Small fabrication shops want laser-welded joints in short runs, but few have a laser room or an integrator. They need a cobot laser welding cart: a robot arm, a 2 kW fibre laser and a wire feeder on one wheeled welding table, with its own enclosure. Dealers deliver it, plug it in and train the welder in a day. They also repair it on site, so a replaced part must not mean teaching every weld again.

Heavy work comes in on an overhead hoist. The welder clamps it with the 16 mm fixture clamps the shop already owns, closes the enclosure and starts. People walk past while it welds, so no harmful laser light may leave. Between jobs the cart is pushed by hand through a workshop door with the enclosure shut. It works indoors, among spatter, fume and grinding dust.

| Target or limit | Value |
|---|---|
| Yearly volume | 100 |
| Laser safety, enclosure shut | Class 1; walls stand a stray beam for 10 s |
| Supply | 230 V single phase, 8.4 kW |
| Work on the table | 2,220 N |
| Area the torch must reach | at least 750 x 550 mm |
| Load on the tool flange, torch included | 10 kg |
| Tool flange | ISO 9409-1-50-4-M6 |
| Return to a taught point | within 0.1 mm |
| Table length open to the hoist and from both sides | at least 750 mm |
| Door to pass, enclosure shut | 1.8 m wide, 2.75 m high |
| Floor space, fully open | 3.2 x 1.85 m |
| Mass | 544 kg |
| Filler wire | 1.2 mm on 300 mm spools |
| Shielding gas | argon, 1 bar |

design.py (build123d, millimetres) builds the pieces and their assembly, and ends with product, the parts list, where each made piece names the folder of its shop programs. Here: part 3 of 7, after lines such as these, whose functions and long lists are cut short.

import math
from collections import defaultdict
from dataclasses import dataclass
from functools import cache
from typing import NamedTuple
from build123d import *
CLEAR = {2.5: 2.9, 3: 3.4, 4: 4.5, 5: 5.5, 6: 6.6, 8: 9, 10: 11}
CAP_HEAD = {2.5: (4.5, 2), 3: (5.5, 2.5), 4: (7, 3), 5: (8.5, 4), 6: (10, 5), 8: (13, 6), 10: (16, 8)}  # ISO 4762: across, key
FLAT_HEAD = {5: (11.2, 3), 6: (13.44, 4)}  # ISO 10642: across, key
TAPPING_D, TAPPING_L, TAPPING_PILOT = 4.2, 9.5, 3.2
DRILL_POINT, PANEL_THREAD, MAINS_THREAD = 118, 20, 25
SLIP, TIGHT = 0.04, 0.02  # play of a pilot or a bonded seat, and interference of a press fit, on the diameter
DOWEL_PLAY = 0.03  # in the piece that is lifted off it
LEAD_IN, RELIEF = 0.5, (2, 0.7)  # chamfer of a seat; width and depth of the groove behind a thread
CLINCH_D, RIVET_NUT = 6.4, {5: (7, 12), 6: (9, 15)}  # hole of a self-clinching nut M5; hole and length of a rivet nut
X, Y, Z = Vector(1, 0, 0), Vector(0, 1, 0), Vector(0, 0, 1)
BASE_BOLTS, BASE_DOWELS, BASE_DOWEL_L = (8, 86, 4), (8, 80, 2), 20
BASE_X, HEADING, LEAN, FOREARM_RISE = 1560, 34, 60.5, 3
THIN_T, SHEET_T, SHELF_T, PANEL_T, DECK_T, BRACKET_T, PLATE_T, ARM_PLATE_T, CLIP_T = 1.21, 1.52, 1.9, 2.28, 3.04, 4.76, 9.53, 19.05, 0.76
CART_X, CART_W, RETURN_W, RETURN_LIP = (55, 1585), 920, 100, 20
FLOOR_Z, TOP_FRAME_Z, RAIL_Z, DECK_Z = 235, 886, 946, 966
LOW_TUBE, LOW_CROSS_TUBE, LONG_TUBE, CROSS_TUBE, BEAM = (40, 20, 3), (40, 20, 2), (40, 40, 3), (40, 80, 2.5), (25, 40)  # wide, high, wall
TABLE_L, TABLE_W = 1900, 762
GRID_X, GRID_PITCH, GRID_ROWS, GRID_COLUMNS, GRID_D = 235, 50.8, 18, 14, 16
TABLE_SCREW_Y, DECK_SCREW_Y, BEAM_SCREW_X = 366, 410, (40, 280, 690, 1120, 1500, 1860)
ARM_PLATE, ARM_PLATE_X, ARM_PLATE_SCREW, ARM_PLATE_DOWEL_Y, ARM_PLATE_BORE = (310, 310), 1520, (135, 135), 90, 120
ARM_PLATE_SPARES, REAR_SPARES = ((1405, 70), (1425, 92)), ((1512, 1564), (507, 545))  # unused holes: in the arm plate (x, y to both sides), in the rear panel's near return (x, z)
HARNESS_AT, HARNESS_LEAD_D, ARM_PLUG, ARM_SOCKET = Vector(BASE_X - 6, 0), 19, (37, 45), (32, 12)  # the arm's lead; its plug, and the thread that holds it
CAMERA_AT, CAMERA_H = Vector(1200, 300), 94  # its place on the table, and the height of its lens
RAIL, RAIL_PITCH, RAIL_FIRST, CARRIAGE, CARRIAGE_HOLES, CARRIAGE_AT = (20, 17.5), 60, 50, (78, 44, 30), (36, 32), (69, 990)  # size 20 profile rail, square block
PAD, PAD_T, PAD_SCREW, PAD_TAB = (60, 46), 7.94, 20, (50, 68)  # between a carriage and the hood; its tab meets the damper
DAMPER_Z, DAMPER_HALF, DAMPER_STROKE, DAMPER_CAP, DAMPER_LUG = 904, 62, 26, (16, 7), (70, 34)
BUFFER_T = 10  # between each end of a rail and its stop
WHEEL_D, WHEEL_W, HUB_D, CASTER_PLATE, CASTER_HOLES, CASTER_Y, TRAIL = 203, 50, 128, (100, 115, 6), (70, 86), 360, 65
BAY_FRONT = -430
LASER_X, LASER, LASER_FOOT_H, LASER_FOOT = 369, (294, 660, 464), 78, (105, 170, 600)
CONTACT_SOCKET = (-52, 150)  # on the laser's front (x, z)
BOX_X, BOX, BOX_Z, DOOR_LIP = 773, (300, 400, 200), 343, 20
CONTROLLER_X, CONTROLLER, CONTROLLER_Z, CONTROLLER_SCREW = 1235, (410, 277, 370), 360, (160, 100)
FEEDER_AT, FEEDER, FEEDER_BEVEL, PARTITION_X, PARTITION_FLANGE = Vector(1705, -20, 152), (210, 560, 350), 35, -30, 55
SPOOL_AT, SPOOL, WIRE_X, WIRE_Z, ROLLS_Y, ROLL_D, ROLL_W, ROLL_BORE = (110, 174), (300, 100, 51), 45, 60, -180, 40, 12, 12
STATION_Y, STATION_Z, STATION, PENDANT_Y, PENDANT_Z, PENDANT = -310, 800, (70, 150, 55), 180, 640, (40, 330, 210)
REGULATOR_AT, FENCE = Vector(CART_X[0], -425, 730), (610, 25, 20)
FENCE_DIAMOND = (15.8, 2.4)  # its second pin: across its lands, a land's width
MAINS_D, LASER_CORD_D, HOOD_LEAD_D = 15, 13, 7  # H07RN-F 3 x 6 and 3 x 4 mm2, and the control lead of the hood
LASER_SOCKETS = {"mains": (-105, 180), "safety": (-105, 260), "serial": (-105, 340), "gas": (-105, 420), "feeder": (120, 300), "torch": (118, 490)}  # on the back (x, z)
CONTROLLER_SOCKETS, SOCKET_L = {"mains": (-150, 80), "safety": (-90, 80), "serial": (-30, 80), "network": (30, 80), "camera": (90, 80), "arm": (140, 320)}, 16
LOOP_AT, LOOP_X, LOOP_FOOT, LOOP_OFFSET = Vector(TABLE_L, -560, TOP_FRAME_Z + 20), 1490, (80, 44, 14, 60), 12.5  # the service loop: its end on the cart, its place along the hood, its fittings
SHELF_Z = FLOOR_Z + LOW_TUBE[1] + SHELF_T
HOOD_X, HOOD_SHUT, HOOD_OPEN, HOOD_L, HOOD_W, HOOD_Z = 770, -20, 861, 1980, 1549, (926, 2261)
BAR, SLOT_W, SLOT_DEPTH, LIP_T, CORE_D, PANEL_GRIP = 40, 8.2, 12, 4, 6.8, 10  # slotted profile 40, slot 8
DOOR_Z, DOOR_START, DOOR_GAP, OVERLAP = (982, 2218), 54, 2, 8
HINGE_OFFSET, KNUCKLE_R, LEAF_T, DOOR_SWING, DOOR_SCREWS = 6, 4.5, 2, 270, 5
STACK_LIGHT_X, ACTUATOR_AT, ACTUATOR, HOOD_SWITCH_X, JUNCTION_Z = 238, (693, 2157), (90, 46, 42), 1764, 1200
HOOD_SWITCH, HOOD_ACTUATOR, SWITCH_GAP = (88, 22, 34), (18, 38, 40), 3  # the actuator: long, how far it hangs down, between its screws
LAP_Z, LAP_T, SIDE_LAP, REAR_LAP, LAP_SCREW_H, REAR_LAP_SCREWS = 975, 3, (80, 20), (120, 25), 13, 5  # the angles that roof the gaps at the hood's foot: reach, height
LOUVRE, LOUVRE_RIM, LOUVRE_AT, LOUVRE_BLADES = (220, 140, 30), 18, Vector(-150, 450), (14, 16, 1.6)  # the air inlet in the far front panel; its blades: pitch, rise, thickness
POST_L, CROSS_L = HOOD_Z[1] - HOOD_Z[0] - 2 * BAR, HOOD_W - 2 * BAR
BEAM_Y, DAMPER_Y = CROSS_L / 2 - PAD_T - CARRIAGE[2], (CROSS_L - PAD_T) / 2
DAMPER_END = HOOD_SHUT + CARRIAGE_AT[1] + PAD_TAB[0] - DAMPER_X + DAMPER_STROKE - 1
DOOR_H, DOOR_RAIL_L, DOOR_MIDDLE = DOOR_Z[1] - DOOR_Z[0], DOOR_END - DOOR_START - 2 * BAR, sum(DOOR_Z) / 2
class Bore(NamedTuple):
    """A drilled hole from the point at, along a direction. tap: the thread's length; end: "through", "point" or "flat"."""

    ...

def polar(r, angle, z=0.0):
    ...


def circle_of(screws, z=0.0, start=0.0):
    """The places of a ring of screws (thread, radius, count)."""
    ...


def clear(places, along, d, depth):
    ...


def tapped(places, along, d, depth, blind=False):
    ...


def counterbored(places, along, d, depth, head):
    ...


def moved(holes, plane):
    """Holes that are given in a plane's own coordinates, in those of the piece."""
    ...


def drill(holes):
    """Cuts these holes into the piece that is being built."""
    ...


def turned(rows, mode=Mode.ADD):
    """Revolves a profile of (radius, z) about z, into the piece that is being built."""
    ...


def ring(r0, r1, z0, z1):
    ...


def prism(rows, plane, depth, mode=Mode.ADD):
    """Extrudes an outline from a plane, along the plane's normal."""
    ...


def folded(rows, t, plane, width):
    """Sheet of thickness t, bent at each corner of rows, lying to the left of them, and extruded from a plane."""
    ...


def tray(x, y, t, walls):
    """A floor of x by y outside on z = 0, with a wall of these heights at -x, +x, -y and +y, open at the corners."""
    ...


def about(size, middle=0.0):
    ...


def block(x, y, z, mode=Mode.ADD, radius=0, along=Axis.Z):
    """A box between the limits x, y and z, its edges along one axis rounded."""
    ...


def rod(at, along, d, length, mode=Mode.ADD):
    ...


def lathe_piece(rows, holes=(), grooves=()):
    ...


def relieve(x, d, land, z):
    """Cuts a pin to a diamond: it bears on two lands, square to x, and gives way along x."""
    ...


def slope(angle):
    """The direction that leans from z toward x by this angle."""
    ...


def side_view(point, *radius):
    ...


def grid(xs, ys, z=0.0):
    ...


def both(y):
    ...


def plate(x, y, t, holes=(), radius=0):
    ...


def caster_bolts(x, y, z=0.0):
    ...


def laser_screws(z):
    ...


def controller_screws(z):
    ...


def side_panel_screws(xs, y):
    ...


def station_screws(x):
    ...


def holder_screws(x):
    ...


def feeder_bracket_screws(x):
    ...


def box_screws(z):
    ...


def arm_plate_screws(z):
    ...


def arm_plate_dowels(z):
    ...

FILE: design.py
def arm_plate_holes():
    axis, d = Vector(BASE_X, 0, ARM_PLATE_T), BASE_DOWELS[0]
    dowels = [Bore(at, -Z, d + DOWEL_PLAY, ARM_PLATE_T, ream=True) for at in arm_plate_dowels(ARM_PLATE_T)] + [Bore(axis + at, -Z, d - TIGHT, ARM_PLATE_T, ream=True) for at in circle_of(BASE_DOWELS)]
    spares = [Vector(x, side * y) for x, y in ARM_PLATE_SPARES for side in (-1, 1)] + [Vector(ARM_PLATE_X - ARM_PLATE_SCREW[0], -ARM_PLATE_DOWEL_Y)]
    return clear(arm_plate_screws(0) + spares, Z, 8, ARM_PLATE_T) + tapped([axis + at for at in circle_of(BASE_BOLTS, 0, 45)], -Z, BASE_BOLTS[0], ARM_PLATE_T) + dowels + [Bore(axis, -Z, ARM_PLATE_BORE, ARM_PLATE_T)]


def make_arm_plate():
    return plate(about(ARM_PLATE[0], ARM_PLATE_X), about(ARM_PLATE[1]), ARM_PLATE_T, arm_plate_holes(), radius=10)


def rail_places(y, step=1):
    return grid(range(RAIL_FIRST, TABLE_L - RAIL_PITCH // 2, RAIL_PITCH * step), [y])


def beam_holes():
    """The beam lies along x about its own middle; the rail is on its -y face."""
    wide, high = BEAM
    ends = [h for x, way in ((0, X), (TABLE_L, -X)) for h in tapped([Vector(x, 0, z) for z in both(10)], way, 5, 13, blind=True)]
    return clear(grid(BEAM_SCREW_X, [0], high / 2), -Z, 6, high) + tapped(rail_places(-wide / 2, 2), Y, 5, 13, blind=True) + ends


def make_rail_beam():
    with BuildPart() as beam:
        block((0, TABLE_L), about(BEAM[0]), about(BEAM[1]))
        drill(beam_holes())
    return beam.part


def make_hood_rail():
    """Its foot is on y = 0, its crown toward -y."""
    wide, high = RAIL
    half = [(0, wide / 2), (-4, wide / 2), (-6, wide / 2 - 2.5), (-9, wide / 2 - 2.5), (-11, wide / 2), (1.5 - high, wide / 2), (-high, wide / 2 - 1.5)]
    with BuildPart() as rail:
        prism(half + [(y, -z) for y, z in half[::-1]], Plane.YZ.offset(BUFFER_T), TABLE_L - 2 * BUFFER_T)
        drill(counterbored(rail_places(-high), Y, 5, high, 8.5))
    return rail.part


def carriage_screws(z):
    return grid(about(CARRIAGE_HOLES[0]), about(CARRIAGE_HOLES[1]), z)


def carriage_holes():
    return tapped([Vector(at.X, -CARRIAGE[2], at.Y) for at in carriage_screws(0)], Y, 5, 7, blind=True)


def make_carriage():
    wide, high = RAIL
    half = [(0, wide / 2 + 0.1), (-4, wide / 2 + 0.1), (-6, wide / 2 - 2.4), (-9, wide / 2 - 2.4), (-11, wide / 2 + 0.1), (-high - 0.1, wide / 2 + 0.1)]
    with BuildPart() as carriage:
        block(about(CARRIAGE[0]), (-CARRIAGE[2], -4.6), about(CARRIAGE[1]), radius=2, along=Axis.X)
        prism(half + [(y, -z) for y, z in half[::-1]], Plane.YZ.offset(-CARRIAGE[0]), 2 * CARRIAGE[0], Mode.SUBTRACT)
        drill(carriage_holes())
    return carriage.part


def carriage_pad_holes():
    return [h._replace(sink=FLAT_HEAD[5][0]) for h in clear(carriage_screws(PAD_T), -Z, 5, PAD_T)] + tapped(grid(both(PAD_SCREW), [0], PAD_T), -Z, 6, PAD_T)


def make_carriage_pad(hand):
    """Seen from outside, its tab hangs down on the left (-1) or the right (1)."""
    near, far, top, low = *PAD_TAB, PAD[1] / 2, DAMPER_Z - RAIL_Z - DAMPER_CAP[0] / 2 - 2
    outline = [(-PAD[0] / 2, -top, 3), (near, -top, 5), (near, low, 2), (far, low, 3), (far, top, 12), (-PAD[0] / 2, top, 3)]
    with BuildPart() as pad:
        prism([(hand * x, y, r) for x, y, r in outline], Plane.XY, PAD_T)
        drill(carriage_pad_holes())
    return pad.part


def make_damper_lug():
    """Its x runs outward from the long tube, its y upward."""
    long, high = DAMPER_LUG
    with BuildPart() as lug:
        prism([(0, 0), (long, 0, 8), (long, high, 3), (0, high)], Plane.XY, PLATE_T)
        drill([Bore(Vector(DAMPER_Y - BEAM_Y, DAMPER_Z - TOP_FRAME_Z), Z, PANEL_THREAD + 0.5, PLATE_T)])
    return lug.part


def make_damper():
    """Each of its two pistons lies against the end of its bore."""
    r, end = PANEL_THREAD / 2, DAMPER_HALF - 8
    half = [(0, end - DAMPER_STROKE - 6), (5.05, end - DAMPER_STROKE - 6), (5.05, end), (3.05, end), (3.05, DAMPER_HALF), (r, DAMPER_HALF, 1)]
    return lathe_piece(half + [(r, -z, *rest) for r, z, *rest in half[::-1]])


def make_damper_rod():
    end, cap = DAMPER_HALF - 8, DAMPER_HALF + DAMPER_STROKE
    return lathe_piece([(0, end - 4), (5, end - 4), (5, end), (3, end), (3, cap), (DAMPER_CAP[0] / 2, cap), (DAMPER_CAP[0] / 2, DAMPER_END, 1), (0, DAMPER_END)])


def rail_stop_holes():
    return clear(grid(both(10), [0]), Z, 5, PLATE_T)


def make_rail_stop():
    """Across the end of beam and rail; its y runs outward from the beam's middle."""
    return plate(about(BEAM[1]), (-BEAM[0] / 2, BEAM[0] / 2 + RAIL[1]), PLATE_T, rail_stop_holes(), radius=3)


def make_rail_buffer():
    return plate(about(BEAM[1] - 2), (BEAM[0] / 2 + 0.5, BEAM[0] / 2 + RAIL[1] - 0.5), BUFFER_T, radius=2)


AXLE_Z = WHEEL_D / 2 - FLOOR_Z


def caster_plate():
    size = CASTER_PLATE
    block(about(size[0]), about(size[1]), (-size[2], 0), radius=8)
    drill(clear(caster_bolts(0, 0), -Z, 10, size[2]))


def fork(outline, top, trail):
    """Two cheeks of this outline under a bridge, and the axle with its head and nut."""
    for y in (-WHEEL_W / 2 - 8, WHEEL_W / 2 + 3):
        prism(outline, Plane.XZ.offset(-y - 5), 5)
    block((outline[0][0], outline[-1][0]), about(WHEEL_W + 16), (top - 5, top))
    rod((trail, -WHEEL_W / 2 - 16, AXLE_Z), Y, 19, WHEEL_W + 32)
    for side in (-1, 1):
        prism([tuple(polar(15.5, 60 * k))[:2] for k in range(6)], Plane((trail, side * (WHEEL_W / 2 + 8), AXLE_Z), X, Y * side), 12)


def make_rigid_caster():
    with BuildPart() as caster:
        caster_plate()
        fork([(-26, -CASTER_PLATE[2]), (-22, AXLE_Z - 24, 20), (22, AXLE_Z - 24, 20), (26, -CASTER_PLATE[2])], -CASTER_PLATE[2], 0)
    return caster.part


def make_swivel_plate():
    with BuildPart() as top:
        caster_plate()
        turned([(0, -CASTER_PLATE[2]), (40, -CASTER_PLATE[2]), (40, -12), (10, -12), (10, -24.2), (15, -24.2), (15, -27), (0, -27)])
    return top.part


def make_swivel_fork():
    pedal = [(TRAIL - 25, AXLE_Z + 5, 10), (TRAIL + 20, AXLE_Z - 5, 10), (TRAIL + 135, AXLE_Z + 88), (TRAIL + 150, AXLE_Z + 112), (TRAIL + 105, AXLE_Z + 100), (TRAIL + 20, AXLE_Z + 62)]
    with BuildPart() as swivel:
        fork([(-36, -19), (TRAIL - 38, AXLE_Z - 24, 20), (TRAIL + 40, AXLE_Z - 24, 20), (30, -19)], -19, TRAIL)
        rod((0, 0, -19), Z, 66, 6.8)
        rod((0, 0, -25), Z, 20.1, 14, Mode.SUBTRACT)
        for y in (-WHEEL_W / 2 - 11, WHEEL_W / 2 + 8):
            prism(pedal, Plane.XZ.offset(-y - 3), 3)
        block((TRAIL + 118, TRAIL + 142), about(WHEEL_W + 22), (AXLE_Z + 100, AXLE_Z + 104))
    return swivel.part


def make_wheel_hub():
    half = [(9.55, WHEEL_W / 2 + 2.8), (24, WHEEL_W / 2 + 2.8), (27, 9), (HUB_D / 2 - 10, 9), (HUB_D / 2 - 6, WHEEL_W / 2), (HUB_D / 2, WHEEL_W / 2)]
    return lathe_piece(half + [(r, -z) for r, z in half[::-1]])


def make_wheel_tread():
    with BuildPart() as tread:
        turned(ring(HUB_D / 2, WHEEL_D / 2, *about(WHEEL_W)))
        fillet(tread.edges().filter_by(GeomType.CIRCLE).group_by(SortBy.RADIUS)[-1], 16)
    return tread.part


def make_floor_lock():  # one piece, with its pad just clear of the floor that it presses on
    low = 2 - FLOOR_Z
    with BuildPart() as lock:
        caster_plate()
        turned([(0, -6), (24, -6), (24, -130), (17, -130), (17, low + 22), (44, low + 12), (44, low), (0, low)])
        for y in (-31, 25):
            prism([(-30, -70), (12, -70), (-10, -190), (-105, -226), (-110, -214), (-36, -180)], Plane.XZ.offset(-y - 6), 6)
        rod((0, -33, -85), Y, 12, 66)
        block((-135, -85), about(80), (-226, -218), radius=8)
    return lock.part


def handle_screws(length, z=0.0):
    return grid([0], about(length), z)


def bow_handle_holes():
    return tapped(handle_screws(120), Z, 5, 12, blind=True)


def make_bow_handle():
    with BuildPart() as handle:
        prism([(-68, 0), (-52, 0), (-52, 16, 6), (52, 16, 6), (52, 0), (68, 0), (68, 24, 12), (-68, 24, 12)], Plane.YZ.offset(-7), 14)
        drill(bow_handle_holes())
    return handle.part


SIDE_PANEL_X = (CART_X[0] + RETURN_W - 15, CART_X[1] - RETURN_W + 15)
SIDE_HANDLE = Plane((CART_X[0] + 200, CART_W / 2 + SHEET_T, 700), -X, Y)


def make_side_panel():
    with BuildPart() as panel:
        block((SIDE_PANEL_X[0] - 12, SIDE_PANEL_X[1] + 12), (CART_W / 2, CART_W / 2 + SHEET_T), (FLOOR_Z, TOP_FRAME_Z - 2), radius=3, along=Axis.Y)
        drill(clear(side_panel_screws(SIDE_PANEL_X, CART_W / 2), Y, 5, SHEET_T) + moved(clear(handle_screws(120), -Z, 5, SHEET_T), SIDE_HANDLE))
        for k in range(8):
            block(about(240, LASER_X - 40), (CART_W / 2, CART_W), about(10, 380 + 24 * k), Mode.SUBTRACT, 4, Axis.Y)
    return panel.part


def make_lead_sleeve():
    return lathe_piece(ring(HOOD_LEAD_D / 2, HOOD_LEAD_D / 2 + 1, 0, BAR))


def make_grommet(d, t, bore):
    return lathe_piece([(bore / 2, -t - 2), (d / 2, -t - 2, 1), (d / 2, 0), (d / 2 + 4, 0), (d / 2 + 4, 3, 1), (bore / 2, 3)])


# ---------------------------------------------------------------- cart: the equipment in the bay, each from the middle of its lower front edge
def laser_holes():
    return tapped([at - Vector(LASER_X, BAY_FRONT, 0) for at in laser_screws(0)], Z, 6, 14, blind=True)


def laser_front(inset):
    half, low, high = LASER[0] / 2 - 24 - inset, LASER_FOOT_H + inset, LASER_FOOT_H + LASER[2] - inset
    return [(35 - half, low), (half - 35, low), (half, low + 55), (half, high - 55), (half - 30, high), (30 - half, high), (-half, high - 55), (-half, low + 55)]


def make_laser_case():
    wide, deep, high = LASER
    with BuildPart() as case:
        block(about(wide), (20, deep), (LASER_FOOT_H, LASER_FOOT_H + high), radius=26, along=Axis.Y)
        cells = [at.position for at in HexLocations(9, 13, 13).local_locations if at.position.length < 78]
        with BuildSketch(Plane.XZ.offset(-deep)) as grilles:
            with Locations((20, 200), (20, 400)), Locations(cells):
                RegularPolygon(7.5, 6, major_radius=False)
        extrude(grilles.sketch, 4, mode=Mode.SUBTRACT)
        for side in (-1, 1):
            for at in grid((45, deep / 2, deep - 25), (LASER_FOOT_H + 50, LASER_FOOT_H + high - 50)):
                rod((side * wide / 2, at.X, at.Y), X * side, 9, 2.5)
        rod((-105, deep, 125), Y, 10, 14)
        for x, z in LASER_SOCKETS.values():
            rod((x, deep, z), Y, 24, SOCKET_L)
    return case.part


def make_laser_bezel():
    """The black front, with the skids that the source stands on."""
    with BuildPart() as bezel:
        prism(laser_front(0), Plane.XZ.offset(-20), 20)
        prism(laser_front(20), Plane.XZ.offset(-12), 12, Mode.SUBTRACT)
        block(about(200), (6, 12), (325, 362))
        half = [(98, 362), (98, 455), (72, 508)]  # the raised surround of the screen
        prism(half + [(-x, z) for x, z in half[::-1]], Plane.XZ.offset(-12), 2)
        for x, z, d, high in ((45, 275, 26, 12), (45, 226, 16, 8), (CONTACT_SOCKET[0], 200, 22, 10), (*CONTACT_SOCKET, 44, 12)):
            rod((x, 12, z), -Y, d, high)
        block(about(3, 45), (-16, 0), about(20, 275), radius=4, along=Axis.X)
        for x in both(LASER_FOOT[0]):
            block(about(28, x), (14, LASER[1] - 20), (LASER_FOOT_H - 16, LASER_FOOT_H))
            block(about(28, x), (14, 20), (LASER_FOOT_H - 16, LASER_FOOT_H + 50))
            for y in LASER_FOOT[1:]:
                block(about(44, x), (y - 140, y + 30), (0, LASER_FOOT_H - 10), radius=8)
        drill(laser_holes())
    return bezel.part


def make_laser_screen():
    return plate(about(164), about(100), 3, radius=4)


def make_stop_button():
    return lathe_piece([(0, 0), (22, 0), (22, 3), (12, 3), (12, 14), (19, 14), (19, 26, 4), (0, 26)])


def make_push_button():
    return lathe_piece([(0, 0), (14, 0), (14, 10, 1), (11, 10), (11, 13, 1), (0, 13)])


def controller_holes():
    return tapped([at - Vector(CONTROLLER_X, BAY_FRONT, 0) for at in controller_screws(0)], Z, 6, 12, blind=True)


FAN_AT, BREAKER_AT, BREAKER_PLATE, VENTS_Z = Vector(-65, 0, 183), Vector(131, 0, 277), 78, (58, 305)


def make_controller():
    wide, deep, high = CONTROLLER
    with BuildPart() as cabinet:
        block(about(wide), (0, deep), (0, high), radius=5, along=Axis.Y)
        block(about(wide), (22, 24), (0, high), Mode.SUBTRACT)
        block(about(wide - 6), (22, 24), (3, high - 3))
        for z in VENTS_Z:
            block(about(190, -63), (0, 6), about(62, z), Mode.SUBTRACT, 6, Axis.Y)
        rod(FAN_AT, Y, 96, 10, Mode.SUBTRACT)
        rod((165, 0, 171), -Y, 22, 6)
        block(about(3, 165), (-6, -2), about(14, 171), Mode.SUBTRACT)
        for z in VENTS_Z:
            rod((-168, 0, z), -Y, 10, 3)
        for x, z in CONTROLLER_SOCKETS.values():
            rod((x, deep, z), Y, ARM_SOCKET[0], SOCKET_L)
        drill(controller_holes())
    return cabinet.part


def make_arm_plug():
    """z = 0 is the end of the socket that its ring is screwed on."""
    (d, long), (thread, grip) = ARM_PLUG, ARM_SOCKET
    return lathe_piece([(0, 0), (thread / 2, 0), (thread / 2, -grip), (d / 2, -grip, 0.5), (d / 2, 8, 1), (d / 2 - 3, 8), (d / 2 - 3, long - 12), (HARNESS_LEAD_D / 2 + 3, long), (0, long)])


def make_controller_vent():
    with BuildPart() as vent:
        block(about(188), about(60), (0, 3), radius=5)
        for k in range(6):
            block(about(172), about(4, 8 * k - 20), (1, 3), Mode.SUBTRACT)
    return vent.part


def make_controller_fan():
    with BuildPart() as guard:
        with BuildSketch():
            for r in (47, 35, 23):
                Circle(r)
                Circle(r - 3, mode=Mode.SUBTRACT)
            Circle(13)
            for angle in range(0, 180, 45):
                Rectangle(92, 3, rotation=angle)
        extrude(amount=9)
    return guard.part


def make_breaker_handle():
    with BuildPart() as knob:
        block(about(BREAKER_PLATE), about(BREAKER_PLATE), (0, 3), radius=3)
        for at in grid(about(BREAKER_PLATE - 14), about(BREAKER_PLATE - 14), 3):
            rod(at, Z, 6, 2)
        rod((0, 0, 3), Z, 58, 5)
        block(about(14), about(54), (8, 28), radius=5)
    return knob.part


# the electrical box lies on its back: x across, y upward, z toward its door
BOX_AT = Plane((BOX_X, BAY_FRONT + BOX[2], BOX_Z + BOX[1] / 2), X, -Y)
BOX_SHOULDER, BOX_NECK, FOAM = BOX[2] - DOOR_LIP - 2, 10, (10, 4, 2.8)  # the gasket: wide, free, squeezed
BOX_HINGE, BOX_KNUCKLE_R, BOX_HINGE_Y, CASE_SWING = Plane((-BOX[0] / 2 - 4.5, 0, BOX_SHOULDER - 3), Z, -Y), 4, 130, 120
DIN_Y, DIN_L, DIN_H = (130, 15, -100), 270, 7.5
BOX_WAYS = ((-150, 130), (-110, 130), (-70, 130), (-150, 70), (-110, 70), (-70, 70), (-30, 130), (10, 130))  # the first two are the mains cords'
LOCK_AT, EARTH_AT, DOOR_EARTH_AT, FRAME_EARTH_AT, BOSS_H = Vector(108, 0, BOX[2]), (0, -175), (-100, -150), Vector(BOX_X - 120, BAY_FRONT + BOX[2], SHELF_Z + 30), 10
LOCK_L, LOCK_BORE, CAM_T, CAM_W, CAM_RAMP = 13, 12, 3, 18, (6, 2)
BREAKER, CONTACTOR = (36, 85, 68, 2), (45, 85, 90, 4)  # wide, high, deep, terminals in a row
# the signal terminals from the left, each with its number of ways: two for the two channels of a safety circuit; the three plus and the three zero terminals are bridged
SIGNALS = {"stop feed": 2, "station stop": 2, "pendant stop": 2, "laser stop": 2, "arm stop feed": 2, "arm stop": 2, "interlock feed": 2, "interlock": 2, "hood lock": 2, "hood switch": 2, "door switches": 2,
           "plus A": 1, "plus B": 1, "plus C": 1, "zero A": 1, "zero B": 1, "zero C": 1, "start": 1, "reset": 1, "emission": 1, "unlock hood": 1, "lock doors": 1, "work light": 1, "tiers": 3}
SIGNAL_WAYS, SIGNAL_PITCH, TOP, BOTTOM = sum(SIGNALS.values()), 5, 1, -1
DIN_UNITS = {"Main breaker": (0, -104, BREAKER), "Branch breaker": (0, -67, BREAKER), "Laser breaker": (0, -30, BREAKER), "Laser contactor": (0, 14, CONTACTOR), "Second laser contactor": (0, 60, CONTACTOR),
             "Fuse terminals": (0, 102, (32, 72, 56, 4)), "Signal module": (1, -75, (45, 100, 75, 8)), "Safety relay": (1, -15, (67.5, 100, 105, 12)), "Guard relay": (1, 45, (45, 100, 105, 8)),
             "Power supply": (1, 101.5, (40, 125, 105, 4)), "Terminal row": (2, -96, (62, 64, 46, 10)), "Signal terminals": (2, 29, (SIGNAL_WAYS * SIGNAL_PITCH, 64, 46, SIGNAL_WAYS))}  # rail, place, size
WIRE_LEVEL, CORE_WIRE_D = 124, 1.2  # wires cross the box over its tallest unit


def din_screws(y, z):
    return grid(both(DIN_L / 2 - 8), [y], z)


def box_thread(way):
    return MAINS_THREAD if way in BOX_WAYS[:2] else PANEL_THREAD


def hinge_stop(r, wall):
    """The lug that a hinge's flag meets: the flag sets out along +x with its face r from the axis, and the lug stands on a wall at -y."""
    along, out = polar(1, CASE_SWING), polar(1, CASE_SWING + 90)
    face = [tuple(along * a + out * b)[:2] for a, b in ((3, r), (12, r), (12, r + 4))]
    return face + [(face[-1][0], -wall), (face[0][0], -wall)]

def make_electrical_box():
    """A seam-welded wall box; its neck bears on the door's gasket."""
    wide, high, deep = BOX
    r, wall = BOX_KNUCKLE_R, -wide / 2 - BOX_HINGE.origin.X
    with BuildPart() as box:
        block(about(wide), about(high), (0, BOX_SHOULDER), radius=3)
        block(about(wide - 2 * BOX_NECK), about(high - 2 * BOX_NECK), (BOX_SHOULDER, deep - SHEET_T - FOAM[2]), radius=3)
        for inset, z in ((SHEET_T, (SHEET_T, BOX_SHOULDER - SHEET_T)), (BOX_NECK + SHEET_T, (BOX_SHOULDER - SHEET_T, deep))):
            block(about(wide - 2 * inset), about(high - 2 * inset), z, Mode.SUBTRACT, 1.5)
        for y in both(BOX_HINGE_Y):
            prism(hinge_stop(r, wall), BOX_HINGE.offset(y - 10), 20)
            for start in (y - 20, y + 10.2):
                prism([(-r, -wall), (r - 1, -wall), (r - 1, 0), (-r, 0)], BOX_HINGE.offset(start), 9.8)
                rod(BOX_HINGE.offset(start).origin, BOX_HINGE.z_dir, 2 * r, 9.8)
            rod(BOX_HINGE.offset(y - 20).origin, BOX_HINGE.z_dir, 4.1, 40, Mode.SUBTRACT)
        drill([Bore(at, Z, CLINCH_D, SHEET_T) for at in (*(at for y in DIN_Y for at in din_screws(y, 0)), Vector(EARTH_AT))] + clear([BOX_AT.to_local_coords(at) for at in box_screws(BOX_Z)], Y, 5, SHEET_T)
              + [Bore(Vector(-wide / 2, *way), X, box_thread(way) + 0.5, SHEET_T) for way in BOX_WAYS])
    return box.part


def make_box_door():
    wide, high, deep = BOX
    r, wall = BOX_KNUCKLE_R, -wide / 2 - BOX_HINGE.origin.X
    with BuildPart() as door:
        block(about(wide), about(high), (deep - DOOR_LIP, deep), radius=3)
        block(about(wide - 2 * SHEET_T), about(high - 2 * SHEET_T), (deep - DOOR_LIP, deep - SHEET_T), Mode.SUBTRACT, 1.5)
        for y in both(BOX_HINGE_Y):
            seat = BOX_HINGE.offset(y - 10)
            prism([(0, -r), (6, -r), (6, -wall), (17, -wall), (17, r, 3), (0, r)], seat, 20)
            rod(seat.origin, seat.z_dir, 2 * r, 20)
            rod(seat.origin, seat.z_dir, 4.1, 20, Mode.SUBTRACT)
        drill([Bore(LOCK_AT, -Z, PANEL_THREAD + 0.5, SHEET_T)])
    return door.part


def make_box_gasket():
    wide, high, top = BOX[0] - 2 * BOX_NECK - SHEET_T, BOX[1] - 2 * BOX_NECK - SHEET_T, BOX[2] - SHEET_T
    with BuildPart() as gasket:
        block(about(wide + FOAM[0]), about(high + FOAM[0]), (top - FOAM[1], top), radius=7)
        block(about(wide - FOAM[0]), about(high - FOAM[0]), (top - FOAM[1], top), Mode.SUBTRACT)
    return gasket.part


def make_hinge_pin():
    return lathe_piece([(0, -40), (2, -40, 0.5), (2, 0), (3.5, 0), (3.5, 2, 0.8), (0, 2)])


def make_earth_lug():
    return plate(about(10), (-5, 16), 1, clear([Vector()], Z, 5, 1), radius=4)


def make_earth_boss():
    return lathe_piece([(0, 0), (5, 0), (5, BOSS_H), (2.5, BOSS_H), (2.5, 1), (0, 1)])


def make_cable_gland(thread):
    return lathe_piece([(thread / 2 - 4, -10), (thread / 2, -10, 1), (thread / 2, 0), (0.6 * thread, 0), (0.6 * thread, thread, 3), (thread / 2 - 4, thread)])


def make_panel_nut(thread):
    with BuildPart() as nut:
        with BuildSketch():
            RegularPolygon(0.6 * thread, 6, major_radius=False)
            Circle(thread / 2, mode=Mode.SUBTRACT)
        extrude(amount=4)
    return nut.part


def make_lock_housing():
    """z = 0 is the door's face; a recess in its inner end gives the insert a quarter turn."""
    with BuildPart() as lock:
        turned([((LOCK_BORE + 0.1) / 2, -LOCK_L), (PANEL_THREAD / 2, -LOCK_L, 0.5), (PANEL_THREAD / 2, 0), (14, 0), (13, 5), (8.05, 5), (8.05, 2), ((LOCK_BORE + 0.1) / 2, 2)])
        prism([(-1.5, -1.5), (8.7, -1.5), (8.7, 3.6), (3.6, 8.7), (-1.5, 8.7)], Plane.XY.offset(-LOCK_L), 3.2, Mode.SUBTRACT)
    return lock.part


def lock_insert_holes():
    return tapped([Z * (-LOCK_L - CAM_T)], Z, 5, 7, blind=True)


def make_lock_insert():
    with BuildPart() as insert:
        turned([(0, -LOCK_L - 0.1), (LOCK_BORE / 2, -LOCK_L - 0.1), (LOCK_BORE / 2, 2), (8, 2), (8, 5, 0.5), (0, 5)])
        block((0, 8.5), about(3), (-LOCK_L, 3 - LOCK_L))
        block(about(8), about(8), (-LOCK_L - CAM_T, -LOCK_L))
        block(about(2), about(12), (2.5, 5), Mode.SUBTRACT)
        drill(lock_insert_holes())
    return insert.part


def make_lock_cam(grip, reach):
    """Cranked, so that its tip bears this far behind the door's face; a ramp along each edge draws the door in."""
    hub = -LOCK_L - 0.1
    face, shift = [(-9, hub), (16, hub), (21, -grip), (reach, -grip)], math.copysign(2, -hub - grip)
    with BuildPart() as cam:
        prism(face + [(x + shift * (0 < x < reach), z - CAM_T) for x, z in face[::-1]], Plane.XZ.offset(-CAM_W / 2), CAM_W)
        block(about(8.1), about(8.1), (hub - CAM_T, hub), Mode.SUBTRACT)
        for edge in about(CAM_W):
            prism([(edge, -grip), (edge - math.copysign(CAM_RAMP[0], edge), -grip), (edge, -grip - CAM_RAMP[1])], Plane.YZ.offset(24), reach - 24, Mode.SUBTRACT)
    return cam.part


def make_din_rail():  # EN 60715, 35 x 7.5
    half = [(12.5, 1), (12.5, DIN_H), (17.5, DIN_H), (17.5, DIN_H - 1), (13.5, DIN_H - 1), (13.5, 0)]
    with BuildPart() as rail:
        prism(half + [(-y, z) for y, z in half[::-1]], Plane.YZ.offset(-DIN_L / 2), DIN_L)
        drill(clear(din_screws(0, 0), Z, 5, 1))
    return rail.part


def din_terminals(wide, high, deep, ways):
    return grid([wide * ((k + 0.5) / ways - 0.5) for k in range(ways)], both(high / 2 - 7), DIN_H + deep - 18)


def make_din_device(wide, high, deep, ways):
    """A unit that clips on the rail, with a row of terminals at top and bottom."""
    with BuildPart() as unit:
        block(about(wide), about(high), (DIN_H - 3, DIN_H + deep - 18))
        block(about(wide), about(45), (DIN_H, DIN_H + deep))
        block(about(wide), about(35), (DIN_H - 1, DIN_H), Mode.SUBTRACT)
        block(about(wide), about(33.8), (0, DIN_H), Mode.SUBTRACT)
        drill([Bore(at, -Z, 4, 5, end="flat") for at in din_terminals(wide, high, deep, ways)])
    return unit.part


# ---------------------------------------------------------------- cart: wire feeder, from the middle of its floor
FEEDER_INNER = FEEDER[0] - 2 * SHEET_T
FEEDER_LIP, FEEDER_HANDLE_L = 24, 180
SPOOL_NOTCH = (150, 12)  # long, and what is left of the lip where the spool crosses it
FEEDER_SEAM, FEEDER_LOCK_AT, JOG_AT, SPARE_PORT_AT = 50, Vector(FEEDER[0] / 2, -240, 44), Vector(15, -FEEDER[1] / 2, 110), Vector(-65, -FEEDER[1] / 2, 50)
FEEDER_HINGE, FEEDER_HINGE_Z, FLAG_R, FLAG_H = Vector(FEEDER[0] / 2 + 1, FEEDER[1] / 2 + 6), (70, 260), 5, 20


def feeder_floor_screws(z):
    return grid((-70, 60), both(170), z)


def feeder_side_screws(x):
    return [Vector(x, y, 15) for y in (-240, 0, 240)]


def feeder_top_screws(z):
    return grid(both(12), about(FEEDER_HANDLE_L), z)


def feeder_bracket_holes():
    return clear([at - FEEDER_AT for at in feeder_bracket_screws(CART_X[1])], X, 5, BRACKET_T) + clear(feeder_floor_screws(0), -Z, 5, BRACKET_T)


def make_feeder_bracket():
    wall = CART_X[1] - FEEDER_AT.X
    with BuildPart() as bracket:
        folded([(wall, 190), (wall, -BRACKET_T), (85, -BRACKET_T)], BRACKET_T, Plane.XZ.offset(-200), 400)
        drill(feeder_bracket_holes())
    return bracket.part


def make_feeder_chassis():
    wide, long, high = FEEDER_INNER, FEEDER[1], FEEDER[2] - SHEET_T - 0.5
    with BuildPart() as chassis:
        tray(wide, long, SHEET_T, (FEEDER_LIP, FEEDER_LIP, high, high))
        for side in (-1, 1):
            prism([(side * wide / 2, high - FEEDER_BEVEL), (side * wide / 2, high), (side * (wide / 2 - FEEDER_BEVEL), high)], Plane.XZ.offset(-long), 2 * long, Mode.SUBTRACT)
        (near, far), low = about(SPOOL_NOTCH[0], SPOOL_AT[0]), SPOOL_NOTCH[1]
        prism([(near - 2 * low, FEEDER_LIP), (near, low), (far, low), (far + 2 * low, FEEDER_LIP)], Plane.YZ.offset(wide / 2 - SHEET_T), SHEET_T, Mode.SUBTRACT)
        drill([Bore(at, Z, CLINCH_D, SHEET_T) for at in feeder_floor_screws(0)] + [Bore(at, X, TAPPING_PILOT, SHEET_T) for at in feeder_side_screws(-wide / 2)]
              + [Bore(at, Y, PANEL_THREAD + 0.5, SHEET_T) for at in (Vector(WIRE_X, -long / 2, WIRE_Z), JOG_AT)] + [Bore(at, Y, 20, SHEET_T) for at in (Vector(-60, -long / 2, 270), SPARE_PORT_AT)])
    return chassis.part


def drive_screws(x):
    return [Vector(x, ROLLS_Y + y, z) for y, z in ((-45, 30), (45, 30), (0, 112))]


def spindle_screws(x):
    return [Vector(x, SPOOL_AT[0] + p.X, SPOOL_AT[1] + p.Y) for p in circle_of((5, 16, 3))]


def partition_nuts():
    return [Bore(at, -Z, CLINCH_D, DECK_T) for at in feeder_top_screws(FEEDER[2] - SHEET_T)]


def make_feeder_partition():
    top, long = FEEDER[2] - SHEET_T, FEEDER[1] - 12
    with BuildPart() as partition:
        folded([(PARTITION_X + PARTITION_FLANGE, top), (PARTITION_X, top), (PARTITION_X, SHEET_T), (PARTITION_X + PARTITION_FLANGE, SHEET_T)], DECK_T, Plane.XZ.offset(-long / 2), long)
        drill(clear(drive_screws(PARTITION_X) + spindle_screws(PARTITION_X), X, 5, DECK_T) + partition_nuts()
              + [Bore(Vector(PARTITION_X, ROLLS_Y, 270), X, 20, DECK_T)])
    return partition.part


def feeder_side(end):
    """A side of the case, its bevel, and the top as far as this x."""
    half, high = FEEDER[0] / 2, FEEDER[2]
    folded([(half, 2), (half, high - FEEDER_BEVEL), (half - FEEDER_BEVEL, high), (end, high)], SHEET_T, Plane.XZ.offset(-FEEDER[1] / 2), FEEDER[1])


def make_feeder_cover():
    with BuildPart() as cover:
        feeder_side(-FEEDER_SEAM)
        drill(clear(feeder_side_screws(FEEDER[0] / 2), -X, 4, SHEET_T) + clear(feeder_top_screws(FEEDER[2]), -Z, 5, SHEET_T))
    return cover.part


def make_feeder_door():
    with BuildPart() as door:
        feeder_side(FEEDER_SEAM + 1)
        drill([Bore(FEEDER_LOCK_AT, -X, PANEL_THREAD + 0.5, SHEET_T)])
    return door.part


def make_hinge_post():
    """The fixed half of a flag hinge, with its pin and its stop; the door lies along +x, the wall along -y."""
    wall = FEEDER_HINGE.Y - FEEDER[1] / 2
    with BuildPart() as post:
        turned([(0, -FLAG_H), (FLAG_R, -FLAG_H), (FLAG_R, 0), (2.5, 0), (2.5, FLAG_H - 4, 0.8), (0, FLAG_H - 4)])
        prism([(-wall, 0), (-wall, -wall), (0, -wall), (0, -28), (wall, -28), (wall, -7), (0, 0)], Plane.XY.offset(-FLAG_H), FLAG_H)
        prism(hinge_stop(FLAG_R, wall), Plane.XY.offset(-FLAG_H), 2 * FLAG_H)
    return post.part


def make_hinge_flag():
    with BuildPart() as flag:
        block((0, 30), (FEEDER[0] / 2 - FEEDER_HINGE.X, FLAG_R), (0, FLAG_H))
        rod((0, 0, 0), Z, 2 * FLAG_R, FLAG_H)
        rod((0, 0, 0), Z, 5.1, FLAG_H - 3, Mode.SUBTRACT)
    return flag.part


def make_jog_switch():
    """A toggle switch in its boot."""
    with BuildPart() as switch:
        turned([(0, -22), (PANEL_THREAD / 2, -22, 1), (PANEL_THREAD / 2, 0), (12, 0), (12, 4, 1), (6, 9), (0, 9)])
        rod((0, 0, 6), Y + Z, 7, 26)
    return switch.part


def make_feeder_handle():
    half = FEEDER_HANDLE_L / 2
    with BuildPart() as handle:
        prism([(-half - 8, 0), (-half + 8, 0), (-half + 22, 58, 14), (half - 22, 58, 14), (half - 8, 0), (half + 8, 0), (half - 8, 76, 26), (-half + 8, 76, 26)], Plane.YZ.offset(-7), 14)
        for y in both(half):
            block(about(36), about(20, y), (0, 2), radius=4)
        drill(clear(feeder_top_screws(0), Z, 5, 2))
    return handle.part


DRIVE_FACE, GEAR_X, ROLLS_Z = PARTITION_X + DECK_T, WIRE_X - ROLL_W / 2 - 8, about(ROLL_D, WIRE_Z)
PIVOT_AT, ARM_BAR, ARM_SWING = Vector(15, ROLLS_Y + 45, ROLLS_Z[1]), (101, 29, 20), (-0.6, 4)  # the idler's arm: from the pivot to its end, wide, high
PRESSURE_AT, PRESSURE_SPRING = PIVOT_AT + Vector(0, -91, ARM_BAR[2] / 2), (2, 14, 24)  # the spring's foot; its wire, outside and fitted length
KNOB_Z = PRESSURE_AT.Z + PRESSURE_SPRING[2]


def wire_drive_holes():
    return tapped(drive_screws(DRIVE_FACE), X, 5, 10, blind=True)


def make_wire_drive():
    """The idler's arm swings between the floor and the roof of a pocket."""
    long, wide, high = ARM_BAR
    beside, roof_l = PIVOT_AT.X - wide / 2 - 0.1, 70
    floor, roof = (PIVOT_AT.Z + side * high / 2 / math.cos(a) + lever * math.tan(a) for side, lever, a in zip((-1, 1), (long, roof_l), map(math.radians, ARM_SWING)))
    with BuildPart() as drive:
        block((DRIVE_FACE, GEAR_X - 0.5), about(120, ROLLS_Y), (14, 125), radius=8, along=Axis.X)
        block((beside, GEAR_X), about(120, ROLLS_Y), (floor, roof), Mode.SUBTRACT)
        block((beside, GEAR_X), (ROLLS_Y - 60, PIVOT_AT.Y - roof_l), (floor, 125), Mode.SUBTRACT)
        rod((DRIVE_FACE + 27, ROLLS_Y + 20, 125), Z, 52, 115)
        for y in both(42):
            block((GEAR_X - 1, WIRE_X + 8), about(24, ROLLS_Y + y), about(18, WIRE_Z))
        rod((beside, PIVOT_AT.Y, PIVOT_AT.Z), X, 8, wide + 0.2)
        rod((beside + wide + 0.2, PIVOT_AT.Y, PIVOT_AT.Z), X, 12, 2)
        rod((PRESSURE_AT.X, PRESSURE_AT.Y, floor), Z, 6, KNOB_Z + 12 - floor)
        drill(wire_drive_holes() + [Bore(Vector(WIRE_X, ROLLS_Y - 60, WIRE_Z), Y, 2, 120), Bore(Vector(GEAR_X, ROLLS_Y, ROLLS_Z[0]), -X, ROLL_BORE + 0.1, 30, end="flat")])
    return drive.part


def make_pressure_arm():
    """It carries the idler's shaft; the spring presses its forked end down, and so the wire between the rolls."""
    long, wide, high = ARM_BAR
    x = about(wide, PIVOT_AT.X)
    with BuildPart() as arm:
        block(x, (PIVOT_AT.Y - long, PIVOT_AT.Y), about(high, PIVOT_AT.Z))
        rod((x[0], PIVOT_AT.Y, PIVOT_AT.Z), X, high, wide)
        block(about(7, PIVOT_AT.X), (PIVOT_AT.Y - long, PRESSURE_AT.Y + 5), about(high, PIVOT_AT.Z), Mode.SUBTRACT)
        drill([Bore(Vector(x[0], y, PIVOT_AT.Z), X, d + 0.1, wide) for y, d in ((PIVOT_AT.Y, 8), (ROLLS_Y, ROLL_BORE))])
    return arm.part


def make_pressure_spring():
    wire, outside, fitted = PRESSURE_SPRING
    return lathe_piece(ring(outside / 2 - wire, outside / 2, 0, fitted))


def make_pressure_knob():
    return lathe_piece([(0, 22), (3, 22), (3, 0), (8, 0), (8, 18), (11, 18), (11, 44, 2), (0, 44)])


def gear_outline(module, teeth, backlash=0.4):
    """Involute teeth of 20 degrees; the first stands a quarter pitch from the x axis, so that two such wheels mesh. The backlash lets the idler close on thin wire."""
    pitch_r = module * teeth / 2
    base_r = pitch_r * math.cos(math.radians(20))
    involute = lambda r: math.degrees(math.tan(a := math.acos(min(1, base_r / r))) - a)
    half = lambda r: 90 / teeth - math.degrees(backlash / 2 / pitch_r) + involute(pitch_r) - involute(r)
    flank = (pitch_r - 1.25 * module, base_r, pitch_r, pitch_r + module / 2, pitch_r + module)
    return [tuple(polar(r, (k + 0.25) * 360 / teeth + side * half(r)))[:2] for k in range(teeth) for side in (-1, 1) for r in flank[::-side]]


def make_roll_shaft():
    """With its gear and key; z = 0 is the shoulder that the roll lies on."""
    with BuildPart() as shaft:
        turned([(0, -37), (ROLL_BORE / 2, -37), (ROLL_BORE / 2, -1), (10, -1), (10, 0), (ROLL_BORE / 2 - 0.02, 0), (ROLL_BORE / 2 - 0.02, ROLL_W - 0.5), (0, ROLL_W - 0.5)])
        prism(gear_outline(2, ROLL_D // 2), Plane.XY.offset(-8), 7)
        block((0, ROLL_BORE / 2 + 1.5), about(3.9), (0, ROLL_W - 1))
        drill(roll_shaft_holes())
    return shaft.part


def roll_shaft_holes():
    return tapped([Z * (ROLL_W - 0.5)], -Z, 5, 12, blind=True)


def make_roll_screw():
    return lathe_piece([(0, -10), (2.5, -10, 0.5), (2.5, 0), (10, 0), (10, 9, 1), (0, 9)])


# a 1.2 wire lies on the flanks of both 90 degree grooves, with its centre 0.25 outside each rim
ROLL_R, ROLL_KEY, ROLL_GROOVE = ROLL_D / 2 - 0.25, (4, 7.8), 0.6


def roll_profile():
    return [(ROLL_BORE / 2, 0, LEAD_IN), (ROLL_R, 0, 0.5), (ROLL_R, ROLL_W, 0.5), (ROLL_BORE / 2, ROLL_W, LEAD_IN)]


def roll_holes():
    return [Bore(at, Z, 5, ROLL_W) for at in circle_of((5, 14, 6), 0, 30)]


def make_feed_roll():
    with BuildPart() as roll:
        turned(roll_profile())
        turned([(ROLL_R - ROLL_GROOVE, ROLL_W / 2), *((ROLL_R + ROLL_GROOVE, z) for z in about(4 * ROLL_GROOVE, ROLL_W / 2))], Mode.SUBTRACT)
        block((0, ROLL_KEY[1]), about(ROLL_KEY[0]), (0, ROLL_W), Mode.SUBTRACT)
        drill(roll_holes())
    return roll.part


def spindle_holes():
    return tapped([Vector(at.Y - SPOOL_AT[0], at.Z - SPOOL_AT[1], 0) for at in spindle_screws(0)], Z, 5, 8)


def make_spool_spindle():
    return lathe_piece([(0, 0), (22, 0), (22, 8), (8, 8), (8, SPOOL[1] + 14.2), (12, SPOOL[1] + 14.2), (12, SPOOL[1] + 18), (0, SPOOL[1] + 18)], spindle_holes())


def make_spool_hub():
    return lathe_piece([(8.05, 8), (45, 8), (45, 12), (25, 12), (25, SPOOL[1] + 22, 1), (13, SPOOL[1] + 22), (13, SPOOL[1] + 14), (8.05, SPOOL[1] + 14)])


def make_spool_nut():
    return lathe_piece([(25, 0), (42, 0, 1), (42, 10, 1), (25, 10)])


def make_wire_spool():
    r, wide = SPOOL[0] / 2, SPOOL[1]
    return lathe_piece([(SPOOL[2] / 2, 0), (r, 0), (r, 4), (r - 25, 4), (r - 25, wide - 4), (r, wide - 4), (r, wide), (SPOOL[2] / 2, wide)])


def make_wire_outlet():
    return lathe_piece([(2.5, -30), (PANEL_THREAD / 2, -30, 1), (PANEL_THREAD / 2, 0), (26, 0), (26, 5), (20, 5), (20, 22, 2), (9, 22), (7, 36), (2.5, 36)])


# ---------------------------------------------------------------- cart: controls at the front
STATION_AT = Plane((CART_X[0] - 50, STATION_Y, STATION_Z + 30), slope(60), slope(-30))


def station_holes():
    return tapped(grid([0], both(50)), Z, 5, 9, blind=True)


def make_station_bracket():
    end, knee = STATION_AT.from_local_coords((-STATION[0] / 2, 0, 0)), STATION_AT.origin + STATION_AT.x_dir * (50 / STATION_AT.x_dir.X)
    with BuildPart() as bracket:
        folded([(CART_X[0], STATION_Z - 60), side_view(knee), side_view(end)], DECK_T, Plane.XZ.offset(-STATION_Y - 70), 140)
        drill(clear(station_screws(CART_X[0]), -X, 5, DECK_T) + moved(clear(grid([0], both(50)), -Z, 5, DECK_T), STATION_AT))
    return bracket.part


def make_button_station():
    with BuildPart() as station:
        block(about(STATION[0]), about(STATION[1]), (0, STATION[2]), radius=8)
        fillet(station.edges().group_by(Axis.Z)[-1], 4)
        drill(station_holes())
    return station.part


def make_pendant_holder():
    wall, out = CART_X[0], CART_X[0] - PENDANT[0] - 2 * SHEET_T - 16
    with BuildPart() as holder:
        folded([(out, PENDANT_Z + 35), (out, PENDANT_Z), (wall, PENDANT_Z), (wall, PENDANT_Z + 150)], SHEET_T, Plane.XZ.offset(-PENDANT_Y - 150), 300)
        drill(clear(holder_screws(wall), -X, 5, SHEET_T))
    return holder.part


def make_pendant():
    """It stands on z = 0 with its screen toward -x."""
    thick, wide, high = PENDANT
    with BuildPart() as pendant:
        block(about(thick), about(wide), (0, high), radius=16, along=Axis.X)
        block((-thick / 2, 2 - thick / 2), about(240, 20), about(150, high / 2), Mode.SUBTRACT, 4, Axis.X)
    return pendant.part


def make_gas_regulator():
    """Filter and regulator on their bracket; the wall is x = 0."""
    with BuildPart() as regulator:
        block((-2, 0), about(50), (-10, 95))
        block((-36, 0), about(36), (62, 95), radius=4)
        rod((-20, 0, 12), Z, 28, 50)
        rod((-20, 0, 95), Z, 24, 40)
        rod((-36, 0, 79), -X, 30, 10)
        drill(clear(grid([0], both(17)), -X, 5, 2))
    return regulator.part


def make_hood_switch():
    """The coded switch's screws are on z = 0; it stands out along -y, and senses at its +x end."""
    with BuildPart() as switch:
        block(about(HOOD_SWITCH[0]), (-HOOD_SWITCH[1], 0), about(HOOD_SWITCH[2]), radius=3, along=Axis.Y)
        drill(counterbored(grid(both(32), [-HOOD_SWITCH[1]]), Y, 5, HOOD_SWITCH[1], 10))
    return switch.part


# ---------------------------------------------------------------- what stands on the table, each from the middle of a hole's mouth
def table_pin(x=0, d=GRID_D - 0.1):
    rod((x, 0, 0), -Z, d, PLATE_T - 0.5)


def make_stop_post():
    with BuildPart() as post:
        turned([(0, 0), (14, 0), (14, 10), (10, 10), (10, 146, 2), (0, 146)])
        table_pin()
    return post.part


def make_bar_clamp():
    with BuildPart() as clamp:
        turned([(0, 0), (14, 0), (14, 30), (7, 30), (7, 290, 2), (0, 290)])
        table_pin()
        block(about(18), (-10, 100), (175, 197), radius=4)
        rod((0, 90, 140), Z, 10, 95)
        rod((0, 90, 132), Z, 22, 8)
        rod((0, 90, 222), Z, 22, 45)
    return clamp.part


def make_toggle_clamp():
    with BuildPart() as clamp:
        block((-25, 35), about(40), (0, 5), radius=4)
        table_pin()
        prism([(-14, 5), (24, 5), (18, 52), (70, 66), (68, 76), (0, 70), (-70, 84, 20), (-96, 56), (-96, 14), (-86, 14), (-86, 52), (-66, 70, 10), (-14, 56)], Plane.XZ.offset(-6), 12)
    return clamp.part


def make_fence():
    """A flat bar with a round pin in the first hole of its column, and a diamond pin in the eleventh."""
    span = 10 * GRID_PITCH
    with BuildPart() as fence:
        block(about(FENCE[0], span / 2), about(FENCE[1]), (0, FENCE[2]), radius=2)
        table_pin()
        table_pin(span, FENCE_DIAMOND[0])
        relieve(span, *FENCE_DIAMOND, (-PLATE_T, 0))
    return fence.part


def make_weld_camera():
    """It stands on a magnetic foot and looks along -x."""
    with BuildPart() as camera:
        rod((0, 0, 0), Z, 60, 14)
        rod((0, 0, 14), Z, 16, CAMERA_H - 30)
        block((-45, 35), about(44), about(44, CAMERA_H), radius=4, along=Axis.X)
        rod((-45, 0, CAMERA_H), -X, 30, 8)
    return camera.part


def make_workpiece():
    """A square tube, tacked on its base plate for welding."""
    with BuildPart() as work:
        block(about(120), about(120), (0, 6))
        block(about(80), about(80), (6, 128), radius=8)
        block(about(72), about(72), (6, 128), Mode.SUBTRACT, 4)
        block(about(80), about(80), (128, 132), radius=8)
    return work.part


# ---------------------------------------------------------------- hood: slotted members, each along z from 0, 80 wide along x
CORE = BAR / 2 - SLOT_DEPTH


def cores(wide):
    return [0] if wide == BAR else list(both(BAR / 2))


@cache
def slotted_section(wide):
    half = [(SLOT_W / 2, BAR / 2 + 1), (SLOT_W / 2, BAR / 2 - LIP_T), (10, BAR / 2 - LIP_T), (10, CORE + 3.4), (6.6, CORE)]
    slot = half + [(-x, y) for x, y in half[::-1]]
    with BuildSketch() as section:
        RectangleRounded(wide, BAR, 2.5)
        for x in cores(wide):
            for angle in (0, 90, 180, 270):
                with Locations(Pos(x, 0) * Rot(0, 0, angle)):
                    if wide == BAR or angle % 180 == 0 or (angle == 90) == (x < 0):
                        Polygon(*slot[::-1], align=None, mode=Mode.SUBTRACT)
            with Locations((x, 0)):
                Circle(CORE_D / 2, mode=Mode.SUBTRACT)
        with GridLocations(wide - 10, BAR - 10, 2, 2):
            RectangleRounded(7, 7, 1.5, mode=Mode.SUBTRACT)
        if wide > BAR:
            Polygon((7.5, 17), (-7.5, 17), (-7.5, 10), (-11, 6.5), (-11, -6.5), (-7.5, -10), (-7.5, -17), (7.5, -17), (7.5, -10), (11, -6.5), (11, 6.5), (7.5, 10), align=None, mode=Mode.SUBTRACT)
    return section.sketch.face()


class Member(NamedTuple):
    """ends: its cores are tapped M8; bolts: (z, the side of the head, thread) for each screw that crosses it; lead: the service loop's lead passes it."""

    length: float
    wide: float = BAR
    ends: bool = True
    bolts: tuple = ()
    lead: bool = False


def bolt_seat(member, z, side):
    """The floor of the slot that a crossing screw's head bears on."""
    return Z * z + side * ((member.wide if side.X else BAR) / 2 - SLOT_DEPTH)


def member_holes(member):
    holes = [h for z, way in ((0, Z), (member.length, -Z)) for h in tapped(grid(cores(member.wide), [0], z), way, 8, 24)] * member.ends
    for z, side, d in member.bolts:
        across = member.wide if side.X else BAR
        holes += [Bore(Z * z + side * across / 2, -side, CLEAR[d], across), Bore(Z * z + side * across / 2, -side, CAP_HEAD[d][0] + 0.5, LIP_T + 0.5)]
    return holes + [Bore(Vector(LOOP_OFFSET, -BAR / 2, LOOP_X), Y, HOOD_LEAD_D + 2, BAR)] * member.lead


def make_member(member):
    with BuildPart() as piece:
        extrude(slotted_section(member.wide), member.length, Z)
        drill(member_holes(member))
    return piece.part


def door_screw_z():
    return [DOOR_Z[0] + 70 + (DOOR_H - 140) * k / (DOOR_SCREWS - 1) for k in range(DOOR_SCREWS)]


def side_rail(side, top):
    """Its x is the hood's y, and its y looks up."""
    out, away = X * side, Y if top else -Y
    posts = [(z, away, 8) for z in (BAR / 2, HOOD_L / 2, HOOD_L - 1.5 * BAR)]
    carriages = [(at + z, out, 6) for at in CARRIAGE_AT for z in both(PAD_SCREW)]
    return Member(HOOD_L, ends=False, bolts=tuple(posts + [(HOOD_L - BAR / 2, out, 8)] + ([(1.5 * BAR, out, 8)] if top else carriages)), lead=side < 0 and not top)


SIDE_RAILS = {(side, top): side_rail(side, top) for side in (-1, 1) for top in (True, False)}
FRONT_POST = Member(POST_L, bolts=tuple((z - HOOD_Z[0] - BAR, Y, 5) for z in door_screw_z()))
MIDDLE_POST, REAR_POST = Member(POST_L), Member(POST_L, 2 * BAR)
HEADER, REAR_SILL, ROOF_BAR = Member(CROSS_L, 2 * BAR, bolts=((CROSS_L / 2, X, 8),)), Member(CROSS_L), Member(HOOD_L - 4 * BAR)
DOOR_RAILS_Z = (BAR / 2, DOOR_H / 2, DOOR_H - BAR / 2)
DOOR_STILE = Member(DOOR_H, ends=False, bolts=tuple((z, X, 8) for z in DOOR_RAILS_Z))
DOOR_RAIL = Member(DOOR_RAIL_L)


def slot_nut_holes():
    return tapped([Vector(0, 0, -0.5)], -Z, 5, 7.5)


def make_slot_nut():
    """z = 0 is the member's face; the slot runs along y."""
    half = [(3.9, -0.5), (3.9, -LIP_T), (8, -LIP_T), (8, -8)]
    with BuildPart() as nut:
        prism(half + [(-x, z) for x, z in half[::-1]], Plane.XZ.offset(-8), 16)
        drill(slot_nut_holes())
    return nut.part


# the clear opening of each panel
OPENINGS = {"Front side": (HOOD_L / 2 - 1.5 * BAR, POST_L), "Rear side": (HOOD_L / 2 - 2.5 * BAR, POST_L), "Back": (CROSS_L, POST_L), "Roof": (ROOF_BAR.length, (CROSS_L - BAR) / 2)}
# by estimate, 600 W taken up from the beam melt none of them within 10 s: the sides from 300 past the focus, the back from 500, the roof from 800; the roof has only 30 K to spare and must go up to 1.52
PANELS_T = {"Front side": PANEL_T, "Rear side": PANEL_T, "Back": SHELF_T, "Roof": THIN_T}


def in_slots(name, grip, t, play=0.0, mode=Mode.ADD):
    """A sheet that reaches this far into the slots all round an opening. Its corners lie in a slot that runs on; only the back panel's meet the side rails, and are notched."""
    wide, high = OPENINGS[name]
    x, y = wide / 2 - play, high / 2 - play
    quarter = [(wide / 2 + grip, y), (x, y), (x, high / 2 + grip)] if name == "Back" else [(wide / 2 + grip, high / 2 + grip)]
    half = quarter + [(-x, y) for x, y in quarter[::-1]]
    prism(half + [(x, -y) for x, y in half[::-1]], Plane.XY.offset(-t / 2), t, mode)


ROOF_Y, ROOF_WAY = (CROSS_L + BAR) / 4, (STACK_LIGHT_X, 65 - HOOD_W / 2)  # the middle of a roof panel; where the stack light's lead passes


def rear_lap_screws(x):
    return grid([x], [(CROSS_L - 4 * BAR) * (k / (REAR_LAP_SCREWS - 1) - 0.5) for k in range(REAR_LAP_SCREWS)], LAP_Z + LAP_T + LAP_SCREW_H)


def louvre_screws(z):
    return grid(about(LOUVRE[0] + LOUVRE_RIM), about(LOUVRE[1] + LOUVRE_RIM), z)
